**Background**

We sell ready-to-fly models by catalogue to racing clubs and hobby shops. Club pilots want a small FPV racing quadcopter, flown through a live camera picture. They add only their own receiver and battery. Crashes are part of every race day, and pilots repair their craft at the track.

**Goals**

- 180 mm class, measured diagonally between rotor axes.
- Full thrust of 4.5 N at each rotor.
- A two-minute heat at race pace on a 750 mAh pack.
- A forward view that the pilot can set to any angle from 25 to 35 degrees upward.
- A 5.8 GHz analogue picture that holds while the craft banks and rolls.
- A tail light in a colour that the pilot chooses, so that followers can tell craft apart.
- After a crash, one damaged corner can be replaced in 30 minutes with hand tools and a soldering iron, keeping the rest of the frame.

**Constraints**

- 3,000 craft a year.
- Works cost of 150 euros at most, without battery and receiver.
- Mass of 225 g at most without battery.
- With propellers and antenna fitted but no battery, it fits a case compartment of 275 x 275 x 50 mm.
- Batteries: four lithium polymer cells, 14.8 V nominal and 16.8 V full, 450 to 750 mAh, up to 85 g, with an XT30 plug.
- Propellers: owners must be able to fit standard 4 inch (101.6 mm) ones with a 5 mm bore.
- Antennas: owners exchange them, so the connector is SMA, with at least 5.54 mm of it free outside the body.
- Set-up from a laptop through micro USB, without opening the body.
- Outdoor use on dust and damp grass. It need not fly in rain.

## Design

**What a heat asks of the craft**

With the heaviest pack it weighs 202 + 85 = 287 g, or 2.8 N. Four rotors at 4.5 N lift 18 N, about six times that. Each rotor also bends its support upward at full thrust, which is the load case for the frame. Crash loads can't be bounded, so the corners are made to be replaced.

**1. A wide stance, so that propellers miss the body**

A square layout with a 180 mm diagonal puts the rotor axes 63.6 mm off the centre line. A 101.6 mm propeller would then sweep to 12.8 mm from that line, through the camera's housing. I set the axes 145 mm apart across and 107 mm along. The discs now stay 21.7 mm off the centre line, and the camera housing is nowhere more than 17.1 mm to a side. Front and rear discs pass with 5.4 mm between them.

**2. Four equal arms, clamped in a sandwich**

A one-piece frame has fewer screws, but one broken corner scraps it all. Instead, each arm lies between the top plate and two 8 mm spacers on the bottom plate. Thrust presses it up against the top plate. The arm is symmetrical about its length, so one part and one cover serve all four corners.

The bay between the plates is 8 + 2 = 10 mm deep. It takes two boards, one above the other.

**3. Phenolic laminate for plates and arms**

Carbon laminate is several times stiffer, but it costs more, conducts and shades the radio. The cost limit decides for phenolic laminate: 2 mm for the arms and top plate, 1.5 mm for the bottom plate.

- Stress across the root screws: 4.5 N x 54 mm = 243 N mm, on a net width of 14.1 mm. 6 x 243 / (14.1 x 2²) = 26 MPa, against roughly 100 MPa in bending.
- Deflection, with a mean width of 15 mm, 50 mm free and a modulus of 7 GPa: 4.5 x 50³ / (3 x 7,000 x 10) = 2.7 mm.

At the holes' edges the stress about doubles, to 52 MPa. The arm is strong enough for steady thrust, but springy. That is the price of the cheap sheet. Its fatigue under vibration must still be worked out.

**4. Direct drive by bought 1407 motors**

At 4.5 N a 100.8 mm disc needs 4.5^1.5 / √(2 x 1.2 x 0.0080) = 69 W in ideal flow, or about 125 W at 55% efficiency. At an assumed 27,000 rpm that is 44 mN m. A 3,500 rpm/V motor gives 2.73 mN m per ampere: 44 at its rated 16 A, and 55 at 20 A. A gearbox would add mass for nothing.

Thrust pulls the axle upward. A clip under the lower bearing takes that pull. Diagonal rotors turn the same way and neighbours opposite ways, so the torques of the two pairs cancel. Nylon-insert lock nuts hold both hands of propeller on the same M5 stud.

**5. Leads under the arm, inside a cover**

Leads taped on top would lie in the propeller's wash and in the way of a crash. Here they loop round the arm's tip, 11.6 mm from the motor axis at most, between two guard lobes of 12.6 mm radius. They run back in a nylon channel. The channel is held by its pressed-in spacers and by two hooks that catch in the arm.

**6. A plug sized for the heat, not for full throttle**

The XT30 bears 15 A steadily. At that current 750 mAh last 0.75 / 15 x 60 = 3 minutes. Full throttle can take up to 4 x 16 = 64 A, over twice the plug's 30 A peak. The flight processor therefore holds the throttle back, so that the pack gives 30 A for one second at most and then 15 A.

A short in the motor bridges could set the pack alight. A 30 A fuse on the lower board therefore stands between the red battery lead and the bridges.

The four motor controllers sit on the lower board, with the USB socket behind a notch in the left skirt. The narrower flight board above leaves all twelve motor joints open to the iron. A polyester film covers the bottom plate below the soldered joints, because laminate takes up damp.

**7. A camera sunk through the deck**

A camera standing on the plate would make the craft taller. I hang it in an opening, so that it reaches about 4 mm below the plate's underside. Its nylon pod carries the tilt axis 4.5 mm above the deck. Two lock screws run in arcs of 10 mm radius, which give 23 to 40 degrees.

**8. An antenna that trails**

A straight whip loses the picture when the craft banks, so I use a circularly polarised wheel of four wire lobes. Upright on this lead it would break the 50 mm height limit. It trails behind the tail instead, and its lead rises at 29 degrees.

The SMA jack is clamped to an aluminium block on the bottom plate, so that a knock on the antenna doesn't load the lamp board alone. The block is 3.5 mm thick, and the jack stands 6.2 mm out of the tail wall. With a 4 mm block it would stand 5.7 mm out, and the play of the parts could leave 5.4 mm. Eight RGB lamps surround it, behind the polycarbonate tail wall.

**Making**

- Plates and arms: routed from sheet. Inside corners carry radii for the cutter.
- Arm covers, skirts and pod: moulded in PA6, with draft. One mould makes all 12,000 covers a year.
- Propellers, tail wall and antenna cap: moulded in polycarbonate.
- Block: sawn from 6061-T6 bar, drilled, tapped and anodised.
- Film and battery pad: die cut from self-adhesive sheet.
- Lobes: bent copper wire. Feed disc: turned brass.
- Boards: FR4, placed and reflowed.
- Bought: motors, camera, video transmitter, connectors, fuse, spacers, screws, strap.

**Assembly**

1. Lay film, skirts and power board on the bottom plate. Tie the battery leads to their post.
2. Screw each motor to its arm from below and snap the cover on.
3. Screw the arms down with eight M3 x 5 screws, then solder their leads.
4. Add the flight board and plug in the camera and receiver leads.
5. Fit block, jack, lamp board and tail wall as one group, and plug in the lamps.
6. Draw the battery, camera and receiver leads up through the top plate. Close it with eight M3 x 8 screws.
7. Plug the camera in and screw its pod on from below, through holes in the bottom plate.
8. Fit the antenna and test. Propellers go on last.

To change an arm, take off the camera pod and the top plate, undo two screws below and unsolder three joints.

**Check against the brief**

Release waits for the test of the fuse and the other open points named below.

- Class: met, 180.1 mm.
- Thrust of 4.5 N: missed on all four rotors at once, to be tested on one. The motor's rated torque only equals the estimate, with nothing in hand, and the plug can't feed all four: they take 4 x 125 / 14.8 = 34 A even without losses, against its 30 A peak. Capped there, each gets at most 30 x 14.8 / 4 = 111 W, which gives 4.5 x (111 / 125)^(2/3) = 4.2 N, and that for one second. After it, 15 A leave each 15 x 14.8 / 4 = 56 W, or 4.5 x (56 / 125)^(2/3) = 2.6 N. Will the buyer allow a larger plug, or less thrust?
- Two-minute heat: to be tested; 3 minutes at 15 A.
- View angle: met, 23 to 40 degrees.
- Picture while banking: to be tested. The lobes lean 34 degrees, as far as the cap allows; 45 would give purer polarisation.
- Tail light: choice of colour met, by eight RGB lamps. Their brightness in sunlight isn't shown, and may have to rise.
- Corner change in 30 minutes: to be tested. The soldered leads are the slow part.
- Works cost: not costed; a priced parts list must show 150 euros or less before release. Phenolic sheet, one arm and one cover for all corners, and bought motors serve it.
- Mass: met, 202 g.
- Compartment: met, 241 x 246 x 43 mm over propeller discs, antenna and motor studs.
- Battery: met for plug (XT30), voltage (16.8 V, on parts for 30 V) and 85 g pack (287 g in all). Packs of 450 mAh need a burst rating of 30 / 0.45 = 67 C, which the manual must state.
- Propellers: met; 5 mm studs and 5.4 mm between discs.
- SMA: met. 6.2 mm is free with all parts centred, and the play of block and tail wall in their holes, up to 0.3 mm, leaves 6.2 - 0.3 = 5.9 mm. The price is a thin block, with (3.5 - 2) / 2 = 0.75 mm of metal on each side of its screws.
- USB: met only with the parts centred. The plug's moulding then clears the left skirt by 1.3 - 1.2 = 0.1 mm, but board and skirt have up to 0.4 mm of play, so the socket must move 0.3 mm outward.
- Damp grass and dust: to be tested. The motors are open. So are the boards under the top plate's windows, and a protective lacquer for them isn't in the model yet.

Weak spots:

- The cap that spares the battery plug, 30 A for a second and then 15 A, costs thrust whenever all four rotors pull hard.
- At 16 A a motor the power board must shed an estimated 15 W, which it can bear only in bursts. Its temperature at a steady 15 A from the pack is still to be calculated.
- The fuse is untested. It must open safely on a short, with the smallest pack as with the largest, but not in normal flight. It doesn't guard the battery leads ahead of it; these still need a tough sleeve.
- Head-on, the lead loops are only just level with the guard lobes' tips.
- Arm flex may disturb the gyro, so it is the first thing to test; if it does, the arms must be thicker.

design.py (build123d, millimetres) builds the pieces and their assembly, and ends with product, the parts list, where each made piece names the folder of its shop programs. Its other words: bodies: what moves as one, the first standing still; joins: how the copies of a body hold; joints: a tree, each at 0 in the pose drawn; stops: copies that meet at the end of a range; cables: drawn only; order: each copy with the way it comes from, and how far; show: about six seconds of the product at work; yearly: how many are made in a year; spec: the ratings, loads, sizes and flows of such a product; drives: what moves each axis; tools: tool points with their payload; balances: it walks, flies, swims or balances. Part 1 of 2:

FILE: design.py
"""180 mm FPV racing quadcopter. The nose points to -x, and the craft's left side is -y."""
import functools
import math

from build123d import *


# ---- Frame: bottom plate, spacers, arms and top plate, one above another
BUTTON_H = 1.65  # the craft stands on the heads of its lower M3 screws
BOTTOM_T, SPACER_H, ARM_T, TOP_T = 1.5, 8, 2, 2
Z_BOTTOM = BUTTON_H
Z_FLOOR = Z_BOTTOM + BOTTOM_T
Z_ARM = Z_FLOOR + SPACER_H
Z_DECK = Z_ARM + ARM_T
Z_TOP = Z_DECK + TOP_T
BAY_H = Z_DECK - Z_FLOOR
M3_HOLE, M2_HOLE, SPACER_D = 3.2, 2.2, 5
PEG_D, PEG_HOLE, PEG_L = 1.6, 2, 1.3
DRAFT, SHUT_OFF = 0.75, 3  # faces on which a mould's halves shut lean further

# Half outlines of the plates: x, y and the corner's radius
WAIST, WAIST_X, WAIST_R, EAR = 20, 26, 11, (31, 26.7)
NOSE = [(-82, 8.5, 17), (-69, 19.4, 33)]
TAIL = [(58.3, 19.9, 16), (65, 8, 25)]
TOP_OUTLINE = [*NOSE, (-EAR[0], EAR[1], 3), (-WAIST_X, WAIST, WAIST_R), (WAIST_X, WAIST, WAIST_R), (*EAR, 3), *TAIL]
BOTTOM_WAIST = [(29, 26.9, 3.4), (28.5, 20.6, 1.5), (22, 20, 1.5), (19.5, 18.6, 3)]
BOTTOM_OUTLINE = [(-65, 9.5, 14), (-53, 21.4, 14), *((-x, y, r) for x, y, r in BOTTOM_WAIST), *BOTTOM_WAIST[::-1], (58.8, 20.3, 16), (65.8, 8.2, 25)]
TAIL_NOTCH, TAIL_NOTCH_SIZE, TAIL_NOTCH_TURN = (61.3, 14.1), (4.4, 4), 30

# Openings of the top plate and the battery pad
WINDOW = [(0, 1.7, 1.4), (6.6, 1.7, 1.4), (11.7, 12, 1.4), (5.1, 12, 1.4)]
WINDOW_X, WINDOW_PITCH, WINDOW_ROWS = -21.3, 10.4, 5
VENT = [(0, 2.3, 1.2), (4.5, 2.3, 1.2), (11.5, 9.3, 1.2), (7, 9.3, 1.2)]
VENT_X, VENT_PITCH, VENT_ROWS = 40.2, 8.2, 2
STRAP_Y, STRAP_SLOT = 16.5, (19, 2.4)
KEY_X, KEY_SLOT = 58.8, (8.4, 1.6)  # takes a tab of the lamp board
BUTTON_X, BUTTON_HOLE = -25.5, 2.5  # a pin reaches the channel button through it
CAMERA_WELL = [(-68, 11.6, 2), (-47, 11.6, 1.5), (-47, 7.5, 1), (-42, 7.5, 1.5)]
GUARD_STRIP_L, GUARD_STRIP_LIP, GUARD_STRIP_T = 12, 2, 0.6
PAD_T = 2
PAD_OUTLINE = [(-25.8, 1.5, 0.6), (-19, 14.5, 3), (38, 14.5, 3), (28, 0, 10)]
PAD_NOTCH = (-23, 0, 1.6)

# ---- Arms: x runs from between the two root screws to the motor
ARM_L, ARM_SWEEP, ARM_ROOT, ROOT_PITCH = 54, 15, (39.5, 20.3), 13
ARM_SIDE = [(-3.7, 10.7, 3.6), (41, 5.1, 13)]
ARM_PAD = [(49.3, 9.7, 8), (53.2, 10.7, 3)]
GUARD_R, GUARD_FROM, GUARD_TO = 12.6, 80, 24
LEAD_NOTCH_W, LEAD_NOTCH_R = 7.4, 8.2
MOTOR_PCD, MOTOR_RELIEF = 12, 5  # 4 x M2 on a 12 mm circle, the mount of 1407 motors
COVER_WALL, COVER_ROOT_H, COVER_TIP_H, COVER_KNEE = 1, 7.3, 4.4, 40
COVER_TIP_R, COVER_LEAN, COVER_EDGE_R = 10.8, 8, 2.2
SOCKET_D, SOCKET_BORE, LEAD_IN = 7.2, 4.92, 0.3  # the knurled spacers are pressed into the cover's sockets
MOTOR_SCREW_L, KEY_HOLE = 4, 3  # the heads bear on the arm, and a key reaches them through the cover; the tips end 0.75 under the winding
HOOK_Y, HOOK_W, HOOK_T, HOOK_BARB = 7.2, 2.6, 0.9, 0.5  # two hooks hold the cover's tip; they catch in the arm, under the motor
HOOK_SLOT, HOOK_LEDGE, HOOK_REBATE, HOOK_PLAY = (4.4, 1.8), 0.8, 0.8, 0.1
HOOK_ROOM = 0.25  # between barb and ledge, so that the hooks also catch in a thick sheet
HOOK_CATCH = HOOK_LEDGE + HOOK_ROOM

# ---- Skirts
SKIRT_WALL, SKIRT_PROUD, SKIRT_ENDS = 1.3, 0.3, [(28.8, 15), (28.8, 22), (29.5, 24), (28, 25.5)]
LUG_D, LUG_H = 3.2, 1.4
SKIRT_PEG, NOSE_PEG, TAIL_PEG = (23, 17.8), (-56, 10), (54, 17.3)
SKIRT_NOTCHES, SKIRT_NOTCH = (-27, 0.5, 27), (1.4, 0.9)
USB_X, USB_NOTCH = -15, (8.4, 3.1)  # micro USB B
USB_MOUTH = WAIST + SKIRT_PROUD - 1.2  # a mated plug's moulding stands 1.3 off the socket
CHIN = [  # level above the bottom plate, then points from the side round to the tip
    (0, [(-46, 22.2), (-51, 21.2), (-57, 18), (-62.5, 12), (-65.3, 6), (-66, 0)]),
    (5, [(-46, 23.2), (-54, 21.6), (-63, 18.2), (-70.5, 12.8), (-74.3, 6.6), (-75.4, 0)]),
    (10, [(-46, 23.5), (-57, 21.4), (-68, 18.3), (-76.3, 12.7), (-80.6, 6.4), (-81.8, 0)])]
CHIN_END, CHIN_NOTCH = -50.8, (-75.5, 12.5)
CHIN_FOOT, CHIN_RELIEF = -50.4, (5, 7)  # the open end leans from this foot; between these half widths it steps forward to clear the tie post's spacer
DIFFUSER_WALL, DIFFUSER_PROUD, DIFFUSER_RIB = 1.5, 0.5, (61.9, 5.6)
DIFFUSER_NUB, DIFFUSER_END_RIB = (60.9, 13.8), (53.4, 18.9)

# ---- Motor, a catalogue 1407 outrunner that comes assembled and balanced: z from the face that stands on the arm
BASE_D, BASE_H, BASE_EDGE, TUBE_D, TUBE_H, SHOULDER_D, TUBE_BORE = 18, 2.5, 0.5, 6.6, 12.6, 7.8, 4
LEAD_WAY_W, LEAD_WAY_R = 6.2, 4.2
BEARING_D, BEARING_BORE, BEARING_W = 5, 2, 2.5  # MR52ZZ
LOW_BEARING_Z, HIGH_BEARING_Z, SHIM_D, SHIM_T = 0.2, 10.4, 3.2, 0.3
STATOR_D, STATOR_H, STATOR_Z, SLOTS, POLES, AIR_GAP, END_TURN = 14, 7, 4, 9, 12, 0.2, 1.1
RING_D, RING_BORE, RING_Z, RING_H, MAGNET_ARC = 18.5, 16.9, 3.9, 7.9, 24
GLUE_GAP, EDGE = 0.04, 0.2  # play of a bonded seat, and the lead-in chamfer
COMB_L, COMB_W = 2.5, 0.7  # twelve teeth of the bell space the magnets and lengthen the ring's seat
BEARING_SEAT = BEARING_D + 0.02
BELL_Z, RIM_H, SPIGOT_H, BELL_BORE = RING_Z + RING_H, 0.8, 0.8, 14.6
BELL_CEILING = HIGH_BEARING_Z + BEARING_W + SHIM_T
SEAT_D, SEAT_Z, STUD_D, STUD_PITCH, STUD_EDGE, STUD_TOP, THREAD_Z = 9, 16, 5, 0.8, 0.5, 30, 20.5  # M5 x 0.8 propeller stud
SPOKES, SPOKE_W, SPOKE_ROOT_R, SPOKE_KNEE, SPOKE_END_Z = 9, 1.1, 4.7, (8.4, 14.6), 13.6
AXLE_D, AXLE_Z, AXLE_L = 2, -1.4, 20.6  # it bottoms in the bell
CLIP_D, CLIP_T, GROOVE_D, GROOVE_W = 4, 0.4, 1.5, 0.5  # DIN 6799
GROOVE_Z = LOW_BEARING_Z - SHIM_T - GROOVE_W
LEAD_D, LEAD_HIGH, LEAD_LOW, LEAD_BEND_X, SLEEVE_T = 1.8, 1.7, -4.3, 7.4, 0.25  # 20 AWG silicone wire; its loop stays within the guard lobes

# ---- Propeller: radius, leading edge, trailing edge, height of the chord's middle, rise and thickness
HUB_D, HUB_H, HUB_BORE, ROOT_BLEND, BLADE_EDGE, CAMBER = 12.8, 6.4, 5.05, 0.8, 0.4, 0.04
AIRFOIL = [(0, 0), (0.04, 0.55), (0.12, 0.9), (0.3, 1), (0.6, 0.9), (0.85, 0.72), (0.95, 0.45), (1, 0)]  # place along the chord, and share of the thickness
BLADE = [(4.4, 4, -4, 3.2, 2.4, 3.8), (6.4, 3.4, -3.3, 3.2, 3.6, 2.8), (9, 3.5, -3.6, 3.2, 4.4, 2.1), (13, 3.9, -4.4, 3.2, 4.8, 1.8), (20, 4.3, -5, 3.2, 4.5, 1.6),
         (28, 4.6, -5, 3.2, 3.9, 1.5), (36, 4.7, -4.1, 3.4, 3.2, 1.4), (43, 4.6, -2.8, 3.6, 2.5, 1.4), (47, 4.1, -1.7, 3.7, 1.9, 1.3),
         (49.3, 2.9, -1, 3.7, 1.2, 1.2), (50.4, 1.2, -0.3, 3.6, 0.4, 0.7)]  # the tips are thick enough to fill
NUT_FLANGE, NUT_AF, NUT_H, NUT_INSERT = 10.8, 8, 6, (6.2, 0.4)

# ---- Camera and pod: the pod's origin is the tilt axis
PIVOT_X, PIVOT_H, TILT, TILT_RANGE = -55, 4.5, 23, 17  # the lens runs from the window's lower edge to its upper
LOCK_R, LOCK_LEAN = 10, 11  # the lock screw's distance from the pivot, and its lean behind the upright
SNOUT_TILT, POD_WALL, CHEEK, POD_DRAFT = 27, 1.4, 15.1, 0.6
POD = [  # along the snout's axis: station, half width, bottom, top, widest line, fullness, lean of the upper half
    (-25.2, 10.3, -11, 14.8, 1.5, 2.5, 0), (-23, 10.8, -13, 14.9, -0.5, 2.6, 0), (-21, 11.5, -16.9, 14.9, -3.5, 2.8, 0.4),
    (-18.5, 12.5, -20, 15.1, -7, 3.1, 1), (-15, 14.2, -22, 16, -9, 3.8, 1.6), (-10, 15.9, -23, 16.7, -11, 5.2, 1.3),
    (-3.5, 17.1, -23, 16.5, -11, 7, 1.5), (5, 17.1, -23, 15.4, -11, 8, 1.5), (18, 17.1, -23, 13.6, -11, 8, 1.5)]
SNOUT_TIP, SNOUT_BOW, SNOUT_LIP = -24.7, 50, 0.6
POD_BACK, POD_BACK_R, POD_STEP = 14.6, 1, (-6.6, -3.6)
LENS_WINDOW, LENS_WINDOW_UP = (24.6, 18.2, 8.4), 1.4
LEAD_WINDOW, POD_SCREW, POD_PEG = (14, 7.4), (10.5, 12.4), (-7.5, 15.2)
POD_BOSS_D, POD_PILOT, POD_PILOT_L = 4.4, 1.8, 13
POD_HOLE, DRIVER_HOLE = 2.5, 4.5  # a driver reaches the pod's screws through the bottom plate
PIVOT_HEAD_D, CAMERA_SCREW_L = 4.4, 6
LENS_D, LENS_FRONT, CAMERA_W, CAMERA_HALF = 17.2, 23, 22, 13.45
CAMERA_BACK, CAMERA_JACK = 5, (6, -4)  # a JST SH socket in the camera's back

# ---- Boards
BOARD_T, LOW_SPACER_H, MID_SPACER_H, STACK_SPACER_D, STACK = 1, 3, 1.5, 4, (23, 13.5)
Z_POWER = Z_FLOOR + LOW_SPACER_H
Z_FLIGHT = Z_POWER + BOARD_T + MID_SPACER_H
POWER_OUTLINE = [(-52, 9.8, 2), (-42.3, 9.8, 1.5), (-42.3, 14.2, 1), (-28, 18.5, 1), (28, 18.5, 1), (43, 14.1, 2)]
FLIGHT_OUTLINE = [(-32, 17.5, 3), (27, 17.5, 2), (31, 10, 2), (47.5, 10, 2), (47.5, 1.3, 0.8), (42, 1.3, 1.2)]  # the narrow tail leaves the rear motors' joints open, and its slot lets the antenna lead down
PHASE_IN, PHASE_PITCH, PHASE_HOLE = -7, 2.9, 1.6
TIE_POST, TIE_POST_D, TIE_POST_H = (-48.7, -2), 5, 5  # a fifth screw holds the board at the battery pads, and the leads are tied to the post on it
BATTERY_X, BATTERY_PITCH, BATTERY_HOLE, BATTERY_LEAD_D = -44.7, 6.5, 3, 2.8  # 16 AWG
BATTERY_PADS = {"plus": (BATTERY_X, TIE_POST[1] + BATTERY_PITCH / 2), "minus": (BATTERY_X, TIE_POST[1] - BATTERY_PITCH / 2)}
TIE_W, TIE_T, TIE_Z, TIE_HEAD, TIE_SPREAD = 2.5, 1, 2.2, (3.6, 3, 3.4), 40  # the leads lie behind the post, so many degrees to each side
MEZZANINE, VIDEO_MODULE, VIDEO_SIZE = (0, 0), (19, -1), (20, 16, 2.4)
FUSE, FUSE_SIZE = (-37.7, -7.8), (10.1, 3.1, 3.1)  # on the power board, ahead of the flight board and clear of the motor joints
CAMERA_SOCKET, RECEIVER_SOCKET, LAMP_SOCKET, COAX_SOCKET = (-28.5, 7), (39, 5.8), (44.3, -5.5), (16.5, 11.5)
LAMP_T, LAMP_W, LAMP_TAB, LAMP_PADS, LAMP_PAD_PITCH = 1.2, 26.4, 6.8, (-11, 0), 2.4
FILM_T, FILM_NOTCH = 0.2, 2.2
FILM_OUTLINE = [(TIE_POST[0], 9.8, 1), (-42, 9.8, 1), (-42, 14.8, 1), (-33, 17.6, 2), (-26, 17.6, 1), (-26, 10.8, 1), (-20, 10.8, 1), (-20, 17.6, 1),
                (20, 17.6, 1), (20, 10.8, 1), (26, 10.8, 1), (26, 17.6, 1), (33, 17.6, 2), (44, 14.2, 2)]

# ---- Strap and plugs
STRAP_W, STRAP_T, BAR_D, LOW_BAR, HIGH_BAR = 15.5, 1.2, 2, (-18.6, 22), (-20.6, 30.5)
STRAP_ARCH = [(18.6, 20.5, 0), (17.6, 24, 6), (7.5, 33.5, 25), (-6, 38.8, 25), (-22, 39, 3.5), (*HIGH_BAR, 0)]
STRAP_TAIL, STRAP_TAIL_R = [(10, 31, 0), (17, 25, 12), (21.5, 20, 0)], 4.5
STRAP_END, SEAM_ROWS, STITCHES, STITCH_PITCH, STITCH = (-17.3, 17.6), (0.2, 1.3), 7, 2, (1.5, 0.5)
BATTERY_PLUG, BATTERY_PLUG_SIZE, BATTERY_PIN_PITCH = (-5.5, -8.3, 29.8), (10, 5.2, 10.2), 5  # XT30
RECEIVER_PLUG, RECEIVER_PLUG_TURN, RECEIVER_PLUG_SIZE = (15, -4.5), 55, (5, 4, 2.8)  # JST SH
SOCKET_MOUTH, LEAD_PLUG_OUT = 2.6, 1.8  # from a JST SH socket's middle to its mouth, and what stands out of it

# ---- Antenna: SMA, 1/4-36
Z_SMA, SMA_D, SMA_AF, SMA_HOLE = Z_FLOOR + BAY_H / 2, 6.35, 8, 6.6
SMA_FLAT, SMA_WASHER_D, SMA_WASHER_T = 2.75, 9.5, 0.5  # the bulkhead thread's flat keeps the jack from turning
BLOCK_T, BLOCK_W, BLOCK_SCREW_Y, BLOCK_SCREW_L, BLOCK_THREAD_L = 3.5, 15, 5.3, 6, 5.5  # the jack's nut clamps the lamp board to a block on the bottom plate
TAP_DRILL, TAP_RUNOUT = 1.6, 1.2
SOCKET_L, PLUG_DEPTH, PLUG_L = 17, 5.3, 9.4  # the jack stands 6.2 clear of the diffuser, less 0.3 of play, where SMA asks 5.54
SOCKET_X = KEY_X - LAMP_T / 2 - BLOCK_T
PLUG_X = SOCKET_X + SOCKET_L - PLUG_DEPTH
COAX_D, COAX_KNEE, COAX_BEND_R, COAX_RISE, NECK_FROM_KNEE = 3.6, 93, 40, 29, 20.5
CAP_D, CAP_WALL, CAP_SEAM, CAP_H, CAP_NECK_D, CAP_LIP = 33, 1.2, 12.3, 24.6, 5.7, 1
CAP_TAPER, CAP_CROWN_R, CAP_DIMPLE, CAP_FLOOR = 2.2, 4.5, (6, 0.3), (7.3, 9.8)  # the dish's height at the neck and at the rim
CAP_RIBS, CAP_RIB_T, CAP_RIB = 6, 1.3, [(3.4, 0, 0), (5.4, 6.5, 7.5), (13.5, 9.4, 0)]
CAP_NICK = (1.6, 1.3, 0.4)  # one at the seam between each two ribs
LOBE_WIRE, LOBE_Z, LOBE_LEAN, LOBE_FOOT = 0.8, 16.3, 34, 3.4  # a skew-planar wheel: each lobe is one wavelength at 5.8 GHz, and leans as far as the cap allows
LOBE_LEG, LOBE_SPREAD, LOBE_TIP, LOBE_TIP_R, LOBE_TAIL = 12, 66, 19, 8, 2  # the tail is soldered along the shield
FEED_GAP, FEED_D, FEED_T, CORE_D, FEED_HOLE = 2.8, 5, 1, 0.92, 1  # RG402's inner conductor
FEED_Z = LOBE_Z + (FEED_GAP + LOBE_WIRE) / 2

# Corner: x and y sign, sense of turning from above, and the blades' angle
ROTORS = {"front left": (-1, -1, -1, -26), "front right": (-1, 1, 1, 31), "rear right": (1, 1, -1, -29), "rear left": (1, -1, 1, 31)}
UP = (Align.CENTER, Align.CENTER, Align.MIN)
DOWN = (Align.CENTER, Align.CENTER, Align.MAX)


def polar(r, degrees):
    return r * math.cos(math.radians(degrees)), r * math.sin(math.radians(degrees))


def both(half):
    """A closed outline from its half at y >= 0."""
    return [*half, *((x, -y, r) for x, y, r in half[::-1] if y)]


def pair(x, y):
    return [(x, y), (x, -y)]


def four(x, y):
    return pair(x, y) + pair(-x, y)


def path(corners, closed=True):
    """Lines and tangent arcs through corners (x, y, radius)."""
    points, edges, ends = [Vector(c[:-1]) for c in corners], [], []
    for k, p in enumerate(points):
        if not (r := corners[k][-1]):
            ends.append((p, p))
            continue
        a, b = (points[k - 1] - p).normalized(), (points[(k + 1) % len(points)] - p).normalized()
        half = math.radians(a.get_angle(b)) / 2
        ends.append((p + a * (r / math.tan(half)), p + b * (r / math.tan(half))))
        edges.append(Edge.make_three_point_arc(ends[-1][0], p + (a + b).normalized() * (r / math.sin(half) - r), ends[-1][1]))
    edges += [Edge.make_line(a[1], b[0]) for a, b in zip(ends, ends[1:] + ends[:closed]) if (a[1] - b[0]).length > 1e-6]
    return Wire(edges)


def grown(corners, by):
    """The corners of a closed outline, moved outward by so much."""
    points, out = [Vector(c[:2]) for c in corners], []
    sense = math.copysign(1, sum(a.cross(b).Z for a, b in zip(points, points[1:] + points[:1])))
    for k, p in enumerate(points):
        a, b = (p - points[k - 1]).normalized(), (points[(k + 1) % len(points)] - p).normalized()
        q = p + (a + b).cross(Vector(0, 0, sense)) * (by / (1 + a.dot(b)))
        out.append((q.X, q.Y, corners[k][2] and max(corners[k][2] + by * sense * math.copysign(1, a.cross(b).Z), 0.2)))
    return out


def region(corners, by=0):
    """The face inside a closed outline, looking up."""
    face = Face(path(grown(corners, by)))
    return face if face.normal_at().Z > 0 else -face


def eased(rows, count, measured):
    """Rows at even steps on curves that pass through the given ones and never overshoot them."""
    steps = [math.dist(a[:measured], b[:measured]) for a, b in zip(rows, rows[1:])]
    rates = [[(v - u) / h for u, v in zip(a, b)] for a, b, h in zip(rows, rows[1:], steps)]
    slopes = [rates[0], *([2 * p * q / (p + q) if p * q > 0 else 0 for p, q in zip(a, b)] for a, b in zip(rates, rates[1:])), rates[-1]]
    out = []
    for i in range(count):
        s, k = i * sum(steps) / (count - 1), 0
        while k < len(steps) - 1 and s > steps[k]:
            s, k = s - steps[k], k + 1
        t, h = s / steps[k], steps[k]
        out.append([(1 + 2 * t) * (1 - t) ** 2 * a + t * (1 - t) ** 2 * h * p + t * t * (3 - 2 * t) * b + t * t * (t - 1) * h * q
                    for a, b, p, q in zip(rows[k], rows[k + 1], slopes[k], slopes[k + 1])])
    return out


def slope(height, degrees=DRAFT):
    return height * math.tan(math.radians(degrees))


def drafted(corners, z, height, degrees=DRAFT, by=0):
    """A prism on an outline at z that narrows by the draft as it rises (or, with a negative height, as it sinks)."""
    prism = Solid.extrude(Pos(0, 0, z) * region(corners, by), (0, 0, height))
    sides = [face for face in prism.faces() if abs(face.normal_at().Z) < 0.5]
    return prism.draft(sides, Plane((0, 0, z), z_dir=(0, 0, height)), degrees)


def oblong(x, y, length, width, r=0, turn=0):
    """The corners of a rectangle round x, y."""
    return [(*tuple((Location((x, y, 0), (0, 0, turn)) * Location((u * length / 2, v * width / 2))).position)[:2], r) for u, v in ((1, 1), (-1, 1), (-1, -1), (1, -1))]


def arm_place(sx, sy):
    return Location((sx * ARM_ROOT[0], sy * ARM_ROOT[1], Z_ARM), (0, 0, sy * (90 - sx * ARM_SWEEP)))


ARMS = [arm_place(sx, sy) for sx, sy, _, _ in ROTORS.values()]
MOTORS = [arm * Location((ARM_L, 0, ARM_T)) for arm in ARMS]
FRAME_SCREWS = [tuple((arm * Location(p)).position)[:2] for arm in ARMS for p in pair(0, ROOT_PITCH / 2)]
MOTOR_HOLES = [polar(MOTOR_PCD / 2, 45 + 90 * k) for k in range(4)]
ARM_MOTOR_HOLES = [(ARM_L + x, y) for x, y in MOTOR_HOLES]
BOTTOM_PEGS = four(*SKIRT_PEG) + pair(*NOSE_PEG) + pair(*TAIL_PEG)
BLOCK_SCREWS, BOARD_SCREWS = pair(SOCKET_X + BLOCK_T / 2, BLOCK_SCREW_Y), [*four(*STACK), TIE_POST]
POD_SCREWS, POD_PEGS = pair(PIVOT_X + POD_SCREW[0], POD_SCREW[1]), pair(PIVOT_X + POD_PEG[0], POD_PEG[1])
PHASE_PADS = [[tuple((arm * Location((PHASE_IN, k * PHASE_PITCH))).position)[:2] for k in (-1, 0, 1)] for arm in ARMS]


def chevrons(corners, x0, pitch, rows):
    return [[(x0 + k * pitch + x, side * y, r) for x, y, r in corners] for side in (1, -1) for k in range(rows)]


# ---------------------------------------------------------------- carbon pieces
def make_top_plate():
    with BuildPart() as plate:
        with BuildSketch():
            add(region(both(TOP_OUTLINE)))
            add([region(c) for c in chevrons(WINDOW, WINDOW_X, WINDOW_PITCH, WINDOW_ROWS)], mode=Mode.SUBTRACT)
            add([region(c) for c in chevrons(VENT, VENT_X, VENT_PITCH, VENT_ROWS)], mode=Mode.SUBTRACT)
            add(region(both(CAMERA_WELL)), mode=Mode.SUBTRACT)
            with Locations(pair(0, STRAP_Y)):
                SlotOverall(*STRAP_SLOT, mode=Mode.SUBTRACT)
            with Locations((KEY_X, 0)):
                SlotOverall(*KEY_SLOT, rotation=90, mode=Mode.SUBTRACT)
        extrude(amount=TOP_T)
        for places, d in ((FRAME_SCREWS, M3_HOLE), (POD_SCREWS, POD_HOLE), (POD_PEGS, PEG_HOLE), ([(BUTTON_X, 0)], BUTTON_HOLE)):
            with Locations(places):
                Hole(d / 2)
    return plate.part


def make_bottom_plate():
    with BuildPart() as plate:
        with BuildSketch() as outline:
            add(region(both(BOTTOM_OUTLINE)))
            for side in (1, -1):
                with Locations((TAIL_NOTCH[0], side * TAIL_NOTCH[1])):
                    RectangleRounded(*TAIL_NOTCH_SIZE, 1, rotation=side * TAIL_NOTCH_TURN, mode=Mode.SUBTRACT)
            with Locations((KEY_X, 0)):
                SlotOverall(*KEY_SLOT, rotation=90, mode=Mode.SUBTRACT)
        extrude(amount=BOTTOM_T)
        for places, d in ((FRAME_SCREWS, M3_HOLE), (BOARD_SCREWS + BLOCK_SCREWS, M2_HOLE), (BOTTOM_PEGS, PEG_HOLE), (POD_SCREWS, DRIVER_HOLE)):
            with Locations(places):
                Hole(d / 2)
    return plate.part


def arm_outline():
    """Tapered arm, motor pad, and two guard lobes with the notch for the leads between them."""
    def on_tangent(degrees, along):
        (x, y), (dx, dy) = polar(GUARD_R, degrees), polar(along, degrees + 90)
        return ARM_L + x + dx, y + dy
    half = (GUARD_FROM - GUARD_TO) / 2
    x, y = polar(GUARD_R / math.cos(math.radians(half)), GUARD_TO + half)
    to_notch = (LEAD_NOTCH_W / 2 - polar(GUARD_R, GUARD_TO)[1]) / math.cos(math.radians(GUARD_TO))
    return both([*ARM_SIDE, *ARM_PAD, (*on_tangent(GUARD_FROM, 1), 1.5), (ARM_L + x, y, GUARD_R),
                 (*on_tangent(GUARD_TO, to_notch), 1), (ARM_L + LEAD_NOTCH_R, LEAD_NOTCH_W / 2, 0.8)])


def make_arm():
    with BuildPart() as arm:
        extrude(region(arm_outline()), amount=ARM_T)
        for places, d in ((pair(0, ROOT_PITCH / 2), M3_HOLE), (ARM_MOTOR_HOLES, M2_HOLE), ([(ARM_L, 0)], MOTOR_RELIEF)):
            with Locations(places):
                Hole(d / 2)
        for z, more in ((0, 0), (HOOK_LEDGE, HOOK_REBATE)):
            with BuildSketch(Plane.XY.offset(z)):
                with Locations(pair(ARM_L, HOOK_Y + HOOK_PLAY + (more - HOOK_SLOT[1]) / 2)):
                    RectangleRounded(HOOK_SLOT[0], HOOK_SLOT[1] + more, 0.8)
            extrude(amount=ARM_T, mode=Mode.SUBTRACT)
    return arm.part


def film_outline():
    """Notched round the five spacers."""
    (x, y), r = TIE_POST, FILM_NOTCH
    return [*both(FILM_OUTLINE), (x, y - r, 0.5), (x + r, y - r, 1.6), (x + r, y + r, 1.6), (x, y + r, 0.5)]


def make_film():
    with BuildPart() as film:
        extrude(region(film_outline()), amount=FILM_T)
    return film.part


def make_edge_strip():
    with BuildPart() as strip:
        with BuildSketch(Plane.XZ):
            with Locations((-GUARD_STRIP_T, 0)):
                RectangleRounded(GUARD_STRIP_LIP + GUARD_STRIP_T, TOP_T + 2 * GUARD_STRIP_T, GUARD_STRIP_T - 0.1, align=(Align.MIN, Align.CENTER))
            Rectangle(2 * GUARD_STRIP_LIP, TOP_T, align=(Align.MIN, Align.CENTER), mode=Mode.SUBTRACT)
        extrude(amount=GUARD_STRIP_L / 2, both=True)
    return strip.part


def make_battery_pad():
    with BuildPart() as pad:
        with BuildSketch():
            add(region(both([PAD_NOTCH, *PAD_OUTLINE])))
            add([region(c) for c in chevrons(WINDOW, WINDOW_X, WINDOW_PITCH, WINDOW_ROWS)], mode=Mode.SUBTRACT)
        extrude(amount=PAD_T)
    return pad.part


# ---------------------------------------------------------------- arm cover and skirts
@functools.cache
def cover_body(inset):
    """The arm cover's outside, or with an inset a room inside it. It hangs below z = 0."""
    (root_x, root_y, _), (neck_x, neck_y, neck_r) = ARM_SIDE
    start = -2 if inset else 0.3
    start_y = root_y + (neck_y - root_y) * (start - root_x) / (neck_x - root_x) - 0.3
    flare = 28
    tip = [(ARM_L + x, y, COVER_TIP_R) for x, y in (polar(COVER_TIP_R / math.cos(math.radians((90 + flare) / 4)), a * (90 + flare) / 4) for a in (3, 1))]
    knee_x = tip[0][0] - (tip[0][1] - neck_y) / math.tan(math.radians(flare))
    corners = grown(both([(start - inset, start_y, 0), (knee_x, neck_y, neck_r), *tip]), -inset)
    with BuildPart() as body:
        add(drafted(corners, 0, -COVER_ROOT_H - 1, COVER_LEAN))
        keel = [(-5, 1, 0), (-5, inset - COVER_ROOT_H - 0.3, 0), (COVER_KNEE, inset - COVER_TIP_H, 80), (70, inset - COVER_TIP_H, 0), (70, 1, 0)]
        extrude(Plane.XZ.offset(15) * region(keel), amount=30, dir=(0, 1, 0), mode=Mode.INTERSECT)
        floor = [f for f in body.faces() if f.normal_at().Z < -0.9]
        rim = [e for f in floor for e in f.edges() if e.center().X > 5 and (abs(e.center().Y) > 2 or e.center().X > ARM_L)]
        fillet(rim, COVER_EDGE_R - inset)
    return body.part


def cover_mouth():
    """The way in for the motor leads."""
    return drafted(oblong(ARM_L + LEAD_BEND_X + 3.7, 0, 8, LEAD_NOTCH_W - 0.8), 0, -COVER_ROOT_H, 1)


def cover_hook(side):
    """A blade from the cover's floor, with a barb over the arm's ledge."""
    floor, catch, top, back = COVER_WALL / 2 - COVER_TIP_H, HOOK_CATCH, ARM_T - HOOK_PLAY, HOOK_Y - HOOK_T
    section = [(back - slope(top - floor, SHUT_OFF + 1), floor), (HOOK_Y - slope(catch - floor, SHUT_OFF), floor), (HOOK_Y, catch), (HOOK_Y + HOOK_BARB, catch),
               (HOOK_Y + HOOK_BARB, catch + 0.15), (HOOK_Y - 0.1, top), (back, top)]
    with BuildPart() as hook:
        extrude(Plane.YZ.offset(ARM_L) * region([(side * y, z, 0) for y, z in section]), amount=HOOK_W, both=True)
        add(drafted(oblong(ARM_L, side * HOOK_Y, HOOK_W, 4), floor, top - floor), mode=Mode.INTERSECT)
    return hook.part


def hook_window(side):
    """The way of the steel that forms a barb's underside."""
    return drafted(oblong(ARM_L, side * (HOOK_Y + 0.5), HOOK_W, 1), HOOK_CATCH, -COVER_ROOT_H, -SHUT_OFF)


def make_arm_cover():
    with BuildPart() as cover:
        add(cover_body(0))
        add(cover_body(COVER_WALL), mode=Mode.SUBTRACT)
        add([cover_hook(1), cover_hook(-1)])
        add([hook_window(1), hook_window(-1), cover_mouth()], mode=Mode.SUBTRACT)
        with Locations(pair(0, ROOT_PITCH / 2)):
            Cone(SOCKET_D / 2 - slope(SPACER_H), SOCKET_D / 2, SPACER_H, align=DOWN)
            CounterSinkHole(SOCKET_BORE / 2, SOCKET_BORE / 2 + LEAD_IN, SPACER_H, 60)
        with Locations(ARM_MOTOR_HOLES):
            Hole(KEY_HOLE / 2, COVER_ROOT_H)
    return cover.part


def pegs(places, d=PEG_D):
    with BuildPart() as peg:
        with Locations(places):
            Cone(d / 2 - 0.1, d / 2, PEG_L, align=DOWN)
    return peg.part


def skirt_wall(proud, wall):
    """A drafted wall that follows the top plate's edge all round."""
    outline = both(TOP_OUTLINE)
    return drafted(outline, 0, BAY_H, by=proud) - drafted(outline, 0, BAY_H, -DRAFT, by=proud - wall)


def skirt_notches(side):
    """Pry notches along the lower edge, and on the left the way in for the USB plug."""
    notches = [(x, *SKIRT_NOTCH) for x in SKIRT_NOTCHES] + [(USB_X, *USB_NOTCH)] * (side < 0)
    return [drafted(oblong(x, side * (WAIST + 1.5), wide, 8), 0, high, 3) for x, wide, high in notches]


def make_side_skirt(side):
    """Closes the waist between two arms."""
    feet = [(x, side * SKIRT_PEG[1]) for x in (SKIRT_PEG[0], -SKIRT_PEG[0])]
    with BuildPart() as skirt:
        add(skirt_wall(SKIRT_PROUD, SKIRT_WALL))
        add(drafted([(x, side * y, 0) for x, y in SKIRT_ENDS + [(-x, y) for x, y in SKIRT_ENDS[::-1]]], 0, BAY_H), mode=Mode.INTERSECT)
        add([drafted(oblong(x, y + side * 0.3, LUG_D, LUG_D + 0.4, 0.6), 0, LUG_H) for x, y in feet])
        add(pegs(feet))
        add(skirt_notches(side), mode=Mode.SUBTRACT)
    return skirt.part


def make_left_skirt():
    return make_side_skirt(-1)


def make_right_skirt():
    return make_side_skirt(1)


@functools.cache
def chin_body(inset):
    """The bowl under the nose; a room inside it is the same bowl, narrower and lifted."""
    sections = []
    for z, half in CHIN:
        points = [(x + inset * 0.6 * (1 - y / half[0][1]), y * (1 - inset * 0.95 / half[0][1]), z + inset) for x, y in half]
        points += [(x, -y, z) for x, y, z in points[-2::-1]]
        sections.append(Wire([Edge.make_spline([Vector(p) for p in points], parameters=list(range(len(points)))), Edge.make_line(points[-1], points[0])]))
    return Solid.make_loft(sections)


def chin_end():
    """What lies behind the bowl's open end."""
    return drafted(both([(CHIN_END, CHIN_RELIEF[0], 0), (CHIN_FOOT, CHIN_RELIEF[1], 0), (CHIN_FOOT, 30, 0), (0, 30, 0)]), -1, BAY_H + 3, -SHUT_OFF)


def chin_notches():
    return [drafted(oblong(CHIN_NOTCH[0], side * CHIN_NOTCH[1], 8, 2.4, 0, -side * 45), BAY_H, -SKIRT_NOTCH[1], 3) for side in (1, -1)]


def make_nose_skirt():
    with BuildPart() as chin:
        add(chin_body(0))
        add(chin_body(SKIRT_WALL), mode=Mode.SUBTRACT)
        add([chin_end(), *chin_notches()], mode=Mode.SUBTRACT)
        add(pegs(pair(*NOSE_PEG)))
    return chin.part


def diffuser_hole(reach=8):
    return Solid.make_cylinder(SMA_HOLE / 2, reach, Plane((TAIL[1][0] - 3, 0, BAY_H / 2), z_dir=(1, 0, 0)))


def diffuser_notches():
    return [drafted(oblong(x, y, SKIRT_NOTCH[0], 3.6), 0, SKIRT_NOTCH[1], 3) for x, y in pair(1.6 - CHIN_END, WAIST + 1.3)]


def make_diffuser():
    """Frosted tail wall behind the lamps; the antenna socket passes through it."""
    with BuildPart() as wall:
        add(skirt_wall(DIFFUSER_PROUD, DIFFUSER_WALL))
        add(drafted(both([(-CHIN_END, 30, 0), (80, 30, 0)]), 0, BAY_H), mode=Mode.INTERSECT)
        add([drafted(oblong(TAIL_PEG[0] + 0.3, side * (TAIL_PEG[1] + 0.6), LUG_D, LUG_D + 1, 0.6, -side * 28), 0, LUG_H) for side in (1, -1)])
        add([drafted(oblong(DIFFUSER_RIB[0], side * DIFFUSER_RIB[1], 4.6, 1.3), 0, BAY_H - 0.5, 0.5) for side in (1, -1)])
        add([drafted(oblong(DIFFUSER_END_RIB[0], side * DIFFUSER_END_RIB[1], 1.2, 3.4, 0, -side * 22), 0, BAY_H - 0.5, 0.5) for side in (1, -1)])
        add([pegs(pair(*TAIL_PEG)), pegs(pair(*DIFFUSER_NUB), DIFFUSER_WALL - 0.3)])
        add([diffuser_hole(), *diffuser_notches()], mode=Mode.SUBTRACT)
    return wall.part


# ---------------------------------------------------------------- camera pod
SNOUT = Plane.XY.rotated((0, SNOUT_TILT, 0))


def pod_ring(s, half, low, high, mid, full, lean):
    points = []
    for k in range(32):
        c, n = math.cos(k * math.pi / 16), math.sin(k * math.pi / 16)
        power, reach = (full, high - mid) if c > 0 else (2.4, mid - low)
        r = (abs(c) ** power + abs(n) ** power) ** (-1 / power)
        points.append(Vector(s, (half - lean * max(c * r, 0) ** 2) * n * r, mid + reach * c * r))
    return SNOUT * Wire([Edge.make_spline(points[16:] + points[:16], periodic=True, parameters=list(range(33)))])


@functools.cache
def pod_body(inset):
    """The pod's outside, or with an inset the room inside it."""
    rows = [(s + inset * 0.7, w - inset * 0.9, low + inset * 0.9, high - inset, *rest) for s, w, low, high, *rest in POD[2 * bool(inset):]]
    cheek, back = CHEEK - inset, POD_BACK - inset
    flare = [(-30, cheek, 0)] if inset else [(-30, 19, 0), (POD_STEP[0] - 2.5, 19, 0), (POD_STEP[1], cheek, 1)]
    with BuildPart() as body:
        add(Solid.make_loft([pod_ring(*row) for row in eased(rows, 22, 3)]))
        add(drafted(both([*flare, (back, cheek, 2.4 - inset)]), -PIVOT_H, 35, POD_DRAFT), mode=Mode.INTERSECT)
        if not inset:
            with Locations(SNOUT.location * Location((SNOUT_TIP + SNOUT_BOW, 0, LENS_WINDOW_UP), (90, 0, 0))):
                Cylinder(SNOUT_BOW, 50, mode=Mode.INTERSECT)
            rim = min(body.faces().filter_by(GeomType.CYLINDER), key=lambda face: face.center().X)
            fillet(rim.edges(), SNOUT_LIP)
            fillet([edge for edge in body.edges().filter_by(GeomType.BSPLINE) if edge.center().X > POD_BACK - 2.4], POD_BACK_R)
    return body.part


@functools.cache
def lens_window():
    with BuildPart() as cut:
        with BuildSketch(Plane(SNOUT.from_local_coords((-16.5, 0, LENS_WINDOW_UP)), x_dir=SNOUT.z_dir, z_dir=-SNOUT.x_dir)):
            RectangleRounded(*LENS_WINDOW)
        extrude(amount=10)
    return cut.part


def cheek_holes(side):
    """The countersunk pivot hole, and the arc in which the lock screw swings."""
    face = Plane((0, side * (CHEEK - 2.5), 0), x_dir=(1, 0, 0), z_dir=(0, side, 0))
    with BuildPart() as cut:
        with BuildSketch(face):
            Circle(M2_HOLE / 2)
            SlotArc(Edge.make_circle(LOCK_R, start_angle=-side * 90 + side * (LOCK_LEAN + TILT_RANGE / 2) - TILT_RANGE / 2 + 0.5,
                                     end_angle=-side * 90 + side * (LOCK_LEAN + TILT_RANGE / 2) + TILT_RANGE / 2 - 0.5), M2_HOLE)
        extrude(amount=4)
        with Locations(face.offset(2.5 - PIVOT_HEAD_D / 2 + 0.5 - 0.1)):
            Cone(0.5, 3, 2.5, align=UP)
    return cut.part


def lead_window():
    return drafted(oblong(POD_BACK, 0, 6, LEAD_WINDOW[0]), -PIVOT_H, LEAD_WINDOW[1], 3)


def pod_room():
    """The room for the camera and the window for the battery leads, less the two screw bosses in the rear corners."""
    with BuildPart() as room:
        add(pod_body(POD_WALL))
        add([drafted(oblong(x, y, POD_BOSS_D + 2, POD_BOSS_D + 2, 2), -PIVOT_H, 22, -POD_DRAFT) for x, y in pair(POD_SCREW[0] + 1, POD_SCREW[1] + 1)], mode=Mode.SUBTRACT)
        with Locations([(x, y, -PIVOT_H) for x, y in pair(*POD_SCREW)]):
            Cone(POD_PILOT / 2 + 0.03, POD_PILOT / 2 + 0.03 - slope(POD_PILOT_L, POD_DRAFT), POD_PILOT_L, align=UP)
        add(lead_window())
    return room.part


def make_camera_pod():
    with BuildPart() as pod:
        add(pod_body(0))
        add(pod_room(), mode=Mode.SUBTRACT)
        add(lens_window(), mode=Mode.SUBTRACT)
        add([cheek_holes(1), cheek_holes(-1)], mode=Mode.SUBTRACT)
        add(pegs([(x, y, -PIVOT_H) for x, y in pair(*POD_PEG)]))
    return pod.part


LOCK = polar(LOCK_R, 90 + TILT - LOCK_LEAN)  # in the camera, which looks along its -x
CAMERA_PLUG = Location((CAMERA_BACK, CAMERA_JACK[0], CAMERA_JACK[1] - RECEIVER_PLUG_SIZE[2] / 2))


def make_camera():
    """600-line CCD camera with an M12 lens."""
    with BuildPart() as camera:
        with BuildSketch(Plane.YZ.offset(-6)):
            RectangleRounded(CAMERA_W, CAMERA_W, 2)
        extrude(amount=8)
        with BuildSketch(Plane.YZ.offset(2)):
            RectangleRounded(19, 19, 1)
        extrude(amount=CAMERA_BACK - 2)
        add(CAMERA_PLUG * make_lead_plug(), mode=Mode.SUBTRACT)
        with BuildSketch(Plane.XZ):
            Circle(2.8)
            with Locations(LOCK):
                Circle(1.9)
        extrude(amount=CAMERA_HALF, both=True)
        lens = [(0, 0, 0), (0, 7.5, 0), (-11, 7.5, 0), (-11, 6, 0), (-14, 6, 0), (-14, 7, 0), (-18, 7, 0), (-18, LENS_D / 2, 0.3),
                (-LENS_FRONT, LENS_D / 2, 0.5), (-LENS_FRONT, 6.8, 0), (0.7 - LENS_FRONT, 5.7, 0), (1.07 - LENS_FRONT, 5.7, 0), (1.18 - LENS_FRONT, 6, 0),
                (2 - LENS_FRONT, 6, 0), (2 - LENS_FRONT, 0, 0)]
        revolve(region(lens), Axis.X)
        with Locations([Plane((x, side * CAMERA_HALF, z), z_dir=(0, side, 0)) for x, z in ((0, 0), LOCK) for side in (1, -1)]):
            Hole(1, 5)
    return camera.part


def make_lens():
    with BuildPart() as lens:
        with BuildSketch():
            with BuildLine():
                Polyline((0.1 - LENS_FRONT, 0), (2 - LENS_FRONT, 0), (2 - LENS_FRONT, 6), (1.2 - LENS_FRONT, 6))
                TangentArc((0.1 - LENS_FRONT, 0), (1.2 - LENS_FRONT, 6), tangent=(0, 1))
            make_face()
        revolve(axis=Axis.X)
    return lens.part


# ---------------------------------------------------------------- motor
def turned(profile):
    """The half section (r, z) of a round piece, ready to revolve about z."""
    return Plane.XZ * region([(*p, 0)[:3] for p in profile])


def make_motor_base():
    seat, bore, lead = BEARING_SEAT / 2, TUBE_BORE / 2, EDGE
    tube, low = (TUBE_D - GLUE_GAP) / 2, LOW_BEARING_Z + BEARING_W
    with BuildPart() as base:
        revolve(turned([(seat + lead, 0), (BASE_D / 2 - lead, 0), (BASE_D / 2, lead), (BASE_D / 2, BASE_H - BASE_EDGE), (BASE_D / 2 - BASE_EDGE, BASE_H),
                        (SHOULDER_D / 2, BASE_H), (SHOULDER_D / 2, STATOR_Z), (tube, STATOR_Z), (tube, TUBE_H - lead), (tube - lead, TUBE_H), (seat + lead, TUBE_H),
                        (seat, TUBE_H - lead), (seat, HIGH_BEARING_Z), (bore, HIGH_BEARING_Z), (bore, low), (seat, low), (seat, lead)]), Axis.Z)
        with Locations(MOTOR_HOLES):
            Cylinder(1, BASE_H, align=UP, mode=Mode.SUBTRACT)  # M2
        with BuildSketch():
            with Locations((LEAD_WAY_R + BASE_D / 2, 0)):
                SlotOverall(BASE_D, LEAD_WAY_W)
        extrude(amount=BASE_H, mode=Mode.SUBTRACT)
    return base.part


def make_stator_core():
    """Nine teeth of 0.2 mm silicon steel, epoxy coated."""
    with BuildPart() as core:
        with BuildSketch():
            Circle(STATOR_D / 2)
            Circle(STATOR_D / 2 - 0.5, mode=Mode.SUBTRACT)
            with PolarLocations(STATOR_D / 2, SLOTS):
                Rectangle(2, 1, mode=Mode.SUBTRACT)
            with PolarLocations(5.2, SLOTS, 180 / SLOTS):
                Rectangle(3, 1.3)
            Circle(4.1)
            Circle(TUBE_D / 2, mode=Mode.SUBTRACT)
        extrude(amount=STATOR_H)
    return core.part


def make_winding():
    """A coil on each tooth, joined in delta below the core."""
    with BuildPart() as winding:
        for k in range(SLOTS):
            way = polar(1, (k + 0.5) * 360 / SLOTS)
            with BuildSketch(Plane((4.25 * way[0], 4.25 * way[1], STATOR_H / 2), x_dir=(0, 0, 1), z_dir=(*way, 0))):
                RectangleRounded(STATOR_H + 2 * END_TURN, 2.9, 1.2)
                Rectangle(STATOR_H, 1.3, mode=Mode.SUBTRACT)
            extrude(amount=1.95)
        with BuildSketch(Plane.XY.offset(-END_TURN - 0.15)):
            Circle(5.6)
            Circle(4.8, mode=Mode.SUBTRACT)
        extrude(amount=0.6)
    return winding.part


def bell_pocket():
    """Between two spokes, round at the hub and open to the rim."""
    half = math.radians(180 / SPOKES)
    apex = SPOKE_W / 2 / math.sin(half)
    r = (SPOKE_ROOT_R - apex) / (1 / math.sin(half) - 1)
    return both([(apex, 0, r), (12, (12 - apex) * math.tan(half), 0)])

def make_bell():
    spigot, rim, stud = (RING_BORE - GLUE_GAP) / 2, RING_D / 2, STUD_D / 2
    hole_end = AXLE_Z + AXLE_L
    with BuildPart() as bell:
        revolve(turned([(0, STUD_TOP), (stud - STUD_EDGE, STUD_TOP), (stud, STUD_TOP - STUD_EDGE), (stud, SEAT_Z), (SEAT_D / 2, SEAT_Z), SPOKE_KNEE, (rim, SPOKE_END_Z),
                        (rim, BELL_Z), (spigot, BELL_Z), (spigot, BELL_Z - SPIGOT_H), (BELL_BORE / 2, BELL_Z - SPIGOT_H),
                        (BELL_BORE / 2, BELL_CEILING), (AXLE_D / 2 + EDGE, BELL_CEILING), (AXLE_D / 2, BELL_CEILING + EDGE), (AXLE_D / 2, hole_end), (0, hole_end)]), Axis.Z)
        with BuildSketch(Plane.XY.offset(BELL_Z - SPIGOT_H)):
            with PolarLocations(spigot, POLES, (MAGNET_ARC + 360 / POLES) / 2):
                Rectangle(RING_BORE - BELL_BORE, COMB_W)
            Circle(spigot, mode=Mode.INTERSECT)
        extrude(amount=-COMB_L)
        with BuildSketch(Plane.XY.offset(BELL_Z + RIM_H)):
            with PolarLocations(0, SPOKES):
                add(region(bell_pocket()))
        extrude(amount=SEAT_Z, mode=Mode.SUBTRACT)
    return bell.part


def make_rotor_ring():
    outer, inner, edge = RING_D / 2, RING_BORE / 2, EDGE
    with BuildPart() as ring:
        revolve(turned([(inner, 0), (outer, 0), (outer, RING_H - edge), (outer - edge, RING_H), (inner + edge, RING_H), (inner, RING_H - edge)]), Axis.Z)
    return ring.part


def make_magnet():
    """N52SH arc magnet."""
    with BuildPart() as magnet:
        inner, outer = STATOR_D / 2 + AIR_GAP, (RING_BORE - GLUE_GAP) / 2
        revolve(turned([(inner, 0), (outer, 0), (outer, STATOR_H), (inner, STATOR_H)]), Axis.Z, MAGNET_ARC)
    return magnet.part


def make_axle():
    r, groove, edge = AXLE_D / 2, GROOVE_Z - AXLE_Z, EDGE
    with BuildPart() as axle:
        revolve(turned([(0, 0), (r - edge, 0), (r, edge), (r, groove), (GROOVE_D / 2, groove), (GROOVE_D / 2, groove + GROOVE_W), (r, groove + GROOVE_W),
                        (r, AXLE_L - edge), (r - edge, AXLE_L), (0, AXLE_L)]), Axis.Z)
    return axle.part


def tube(outer, bore, height):
    with BuildPart() as ring:
        Cylinder(outer / 2, height, align=UP)
        Hole(bore / 2)
    return ring.part


def make_bearing_outer():
    with BuildPart() as ring:
        add(tube(BEARING_D, 3.3, BEARING_W))
        with Locations((0, 0, BEARING_W / 2)):
            Torus(1.7, 0.51, mode=Mode.SUBTRACT)
    return ring.part


def make_bearing_inner():
    """The inner ring; its balls are drawn with it"""
    with BuildPart() as ring:
        add(tube(3.2, BEARING_BORE, BEARING_W))
        with Locations((0, 0, BEARING_W / 2)):
            with PolarLocations(1.7, 7):
                Sphere(0.49)
    return ring.part


def make_shim():
    return tube(SHIM_D, BEARING_BORE + 0.05, SHIM_T)


def make_clip():
    with BuildPart() as clip:
        with BuildSketch():
            Circle(CLIP_D / 2)
            Circle(GROOVE_D / 2, mode=Mode.SUBTRACT)
            Rectangle(CLIP_D, 1.28, align=(Align.MIN, Align.CENTER), mode=Mode.SUBTRACT)
        extrude(amount=CLIP_T)
    return clip.part


def make_lead_sleeve():
    """Heat-shrink sleeve that takes the three phase leads round the arm's tip."""
    with BuildPart() as sleeve:
        with BuildSketch(Plane((LEAD_BEND_X, 0, LEAD_HIGH), x_dir=(0, 1, 0), z_dir=(1, 0, 0))):
            SlotOverall(3 * LEAD_D + 0.1 + 2 * SLEEVE_T, LEAD_D + 0.1 + 2 * SLEEVE_T)
            SlotOverall(3 * LEAD_D + 0.1, LEAD_D + 0.1, mode=Mode.SUBTRACT)
        revolve(axis=Axis((LEAD_BEND_X, 0, (LEAD_HIGH + LEAD_LOW) / 2), (0, 1, 0)), revolution_arc=180)
    return sleeve.part


# ---------------------------------------------------------------- propellers
def camber_line(row, hand, face):
    """Points from the leading to the trailing edge: on the upper face (1), the lower (-1) or between them (0)."""
    r, lead, trail, z, rise, thick = row
    points = []
    for u, fullness in AIRFOIL:
        middle = z + rise * (0.5 - u) + 4 * u * (1 - u) * CAMBER * (lead - trail)
        points.append(Vector(r, hand * (lead + (trail - lead) * u), middle + face * (BLADE_EDGE + (thick - BLADE_EDGE) * fullness) / 2))
    return points


def blade_curve(points):
    return Edge.make_spline(points, parameters=[0, 0.09, 0.19, 0.35, 0.59, 0.81, 0.92, 1])


BLADE_ROWS = eased(BLADE, 30, 3)


def make_propeller(hand):
    """4 inch, two blades; hand 1 turns anticlockwise seen from above."""
    sections = []
    for row in BLADE_ROWS:
        upper, lower = camber_line(row, hand, 1), camber_line(row, hand, -1)
        sections.append(Wire([blade_curve(upper), Edge.make_line(upper[-1], lower[-1]), blade_curve(lower), Edge.make_line(lower[0], upper[0])]))
    blade = Solid.make_loft(sections)
    with BuildPart() as propeller:
        Cone(HUB_D / 2, HUB_D / 2 - slope(HUB_H, 1.2), HUB_H, rotation=(0, 0, 90), align=UP)
        fillet(propeller.edges().sort_by(Axis.Z)[-1], 0.5)
        with PolarLocations(0, 2):
            add(blade)
        fillet([edge for edge in propeller.edges().filter_by(GeomType.BSPLINE) if all(math.hypot((edge @ t).X, (edge @ t).Y) < HUB_D / 2 + 0.1 for t in (0, 0.5, 1))], ROOT_BLEND)
        with Locations(-Plane.XY):
            CounterSinkHole(HUB_BORE / 2, HUB_BORE / 2 + LEAD_IN, HUB_H, 90)
    return propeller.part


def make_propeller_cw():
    return make_propeller(-1)


def make_propeller_ccw():
    return make_propeller(1)


def make_propeller_nut():
    with BuildPart() as nut:
        with BuildSketch():
            RegularPolygon(NUT_AF / 2, 6, major_radius=False)
        extrude(amount=NUT_H)
        revolve(turned([(0, 0), (4.7, 0), (4.7, 3.7), (3.8, 4.3), (3.8, NUT_H, 0.5), (0, NUT_H)]), Axis.Z, mode=Mode.INTERSECT)
        revolve(turned([(0, 0), (NUT_FLANGE / 2, 0), (NUT_FLANGE / 2, 0.8), (3.9, 1.5), (0, 1.5)]), Axis.Z)
        with Locations((0, 0, NUT_H)):
            CounterBoreHole(STUD_D / 2, NUT_INSERT[0] / 2, NUT_INSERT[1])  # the nylon insert lies below the rolled rim
    return nut.part


# ---------------------------------------------------------------- screws and spacers
def screw(d, length, head, socket, socket_depth):
    """A screw from the half section of its head, with a six-lobe socket."""
    top = max(p[1] for p in head)
    with BuildPart() as part:
        revolve(turned([(0, -length), (d / 2 - d / 10, -length), (d / 2, d / 10 - length), *head, (0, top)]), Axis.Z)
        with BuildSketch(Plane.XY.offset(top)):
            Circle(socket / 2)
            with PolarLocations(socket * 0.55, 6):
                Circle(socket * 0.19, mode=Mode.SUBTRACT)
        extrude(amount=-socket_depth, mode=Mode.SUBTRACT)
    return part.part


def button_screw(d, length):
    r, h = 0.95 * d, 0.55 * d
    return screw(d, length, [(d / 2, 0), (r, 0), (r, 0.15 * h), (0.77 * r, 0.8 * h, d), (0.5 * r, h)], 0.9 * d, 0.65 * h)


def cheese_screw(length):
    return screw(2, length, [(1, 0), (1.9, 0), (1.9, 1.55, 0.4)], 1.7, 0.9)


def make_top_screw():
    return button_screw(3, 8)


def make_bottom_screw():
    return button_screw(3, 5)


def make_stack_screw():
    return button_screw(2, 10)


def make_block_screw():
    return button_screw(2, BLOCK_SCREW_L)


def make_lock_screw():
    return cheese_screw(CAMERA_SCREW_L)


def make_motor_screw():
    return cheese_screw(MOTOR_SCREW_L)


def make_pivot_screw():
    return screw(2, CAMERA_SCREW_L, [(1, 1 - PIVOT_HEAD_D / 2), (PIVOT_HEAD_D / 2, 0)], 1.7, 0.7)


def make_pod_screw():
    return screw(2.2, 6.5, [(1.1, 0), (2.1, 0), (2.1, 1.8, 0.8)], 1.9, 1)


def make_spacer():
    with BuildPart() as spacer:
        Cylinder(SPACER_D / 2, SPACER_H, align=UP)
        chamfer(spacer.edges().filter_by(GeomType.CIRCLE), EDGE)
        Hole(3 / 2)
    return spacer.part


def make_tie_post():
    return tube(TIE_POST_D, 2, TIE_POST_H)


def make_low_spacer():
    return tube(STACK_SPACER_D, M2_HOLE, LOW_SPACER_H)


def make_mid_spacer():
    return tube(STACK_SPACER_D, M2_HOLE, MID_SPACER_H)


def nut(across, bore, height):
    with BuildPart() as part:
        with BuildSketch():
            RegularPolygon(across / 2, 6, major_radius=False)
        extrude(amount=height)
        Hole(bore / 2)
    return part.part


def make_stack_nut():
    return nut(4, 2, 1.6)


# ---------------------------------------------------------------- boards and electrics
def make_power_board():
    """Four brushless controllers, the 5 V supply and the USB socket."""
    with BuildPart() as board:
        extrude(region(both(POWER_OUTLINE)), amount=BOARD_T)
        for places, d in ((BOARD_SCREWS, M2_HOLE), (sum(PHASE_PADS, []), PHASE_HOLE), (list(BATTERY_PADS.values()), BATTERY_HOLE)):
            with Locations(places):
                Hole(d / 2)
    return board.part


def make_flight_board():
    with BuildPart() as board:
        extrude(region(both(FLIGHT_OUTLINE)), amount=BOARD_T)
        with Locations(four(*STACK)):
            Hole(M2_HOLE / 2)
    return board.part


def lamp_outline():
    w, h, tab = LAMP_W / 2, BAY_H / 2 - 0.1, LAMP_TAB / 2
    half = [(w, h, 1), (tab, h, 0.5), (tab, BAY_H / 2 + TOP_T - 0.2, 0.5)]
    upper = half + [(-x, y, r) for x, y, r in half[::-1]]
    return upper + [(x, max(-y, 0.1 - BAY_H / 2 - BOTTOM_T), r) for x, y, r in upper[::-1]]


def socket_hole():
    """The D hole of an SMA bulkhead jack."""
    with BuildSketch() as hole:
        Circle(SMA_HOLE / 2)
        with Locations((0, SMA_FLAT + 0.1)):
            Rectangle(SMA_HOLE, SMA_HOLE, align=(Align.CENTER, Align.MIN), mode=Mode.SUBTRACT)
        fillet(hole.vertices().group_by(Axis.Y)[-1], 0.6)
    return hole.sketch.face()


def make_lamp_board():
    """Stands in a slot of each plate, and carries eight RGB lamps round the antenna socket."""
    with BuildPart() as board:
        extrude(region(lamp_outline()), amount=LAMP_T)
        extrude(socket_hole(), amount=LAMP_T, mode=Mode.SUBTRACT)
    return board.part


def make_fuse():
    """Surface-mount fuse with a cap at each end."""
    length, wide, high = FUSE_SIZE
    with BuildPart() as fuse:
        with Locations((0, 0, 0.1)):
            Box(length - 1, wide - 0.2, high - 0.2, align=UP)
        with Locations((1.1 - length / 2, 0), (length / 2 - 1.1, 0)):
            Box(2.2, wide, high, align=UP)
    return fuse.part


def make_stack_socket():
    with BuildPart() as socket:
        Box(9, 3.4, MID_SPACER_H - 0.4, align=UP)
        with Locations((0, 0, 0.5)):
            Box(7.8, 2, MID_SPACER_H, align=UP, mode=Mode.SUBTRACT)
    return socket.part


def make_stack_plug():
    with BuildPart() as plug:
        Box(9, 3.4, 0.4, align=DOWN)
        Box(7.8, 2, MID_SPACER_H - 0.5, align=DOWN)
    return plug.part


def make_video_module():
    with BuildPart() as module:
        Box(*VIDEO_SIZE[:2], 0.8, align=UP)
        Box(VIDEO_SIZE[0] - 1, VIDEO_SIZE[1] - 1, VIDEO_SIZE[2], align=UP)
        fillet(module.edges().group_by(Axis.Z)[-1], 0.4)
    return module.part


def make_battery_plug():
    """XT30 plug, standing on its edge: the leads enter at x = 0."""
    length, thick, wide = BATTERY_PLUG_SIZE
    with BuildPart() as plug:
        with BuildSketch(Plane.YZ) as body:
            Rectangle(thick, wide)
            fillet(body.vertices().group_by(Axis.Y)[-1], 2)
        extrude(amount=length)
        with BuildSketch(Plane.YZ.offset(length)):
            offset(body.sketch_local, -0.6)
            with Locations(pair(0, BATTERY_PIN_PITCH / 2)):
                Circle(1, mode=Mode.SUBTRACT)
        extrude(amount=-5.5, mode=Mode.SUBTRACT)
    return plug.part


def make_receiver_plug():
    length, wide, high = RECEIVER_PLUG_SIZE
    with BuildPart() as plug:
        Box(length, wide, high, align=UP)
        with Locations((length / 2 - 0.5, 0, 0.7)):
            Box(1, wide + 1, high - 1.4, align=UP)
        with Locations([(-length / 2, y, high / 2) for y in (-1, 0, 1)]):
            Box(4, 0.6, 0.9, mode=Mode.SUBTRACT)
    return plug.part
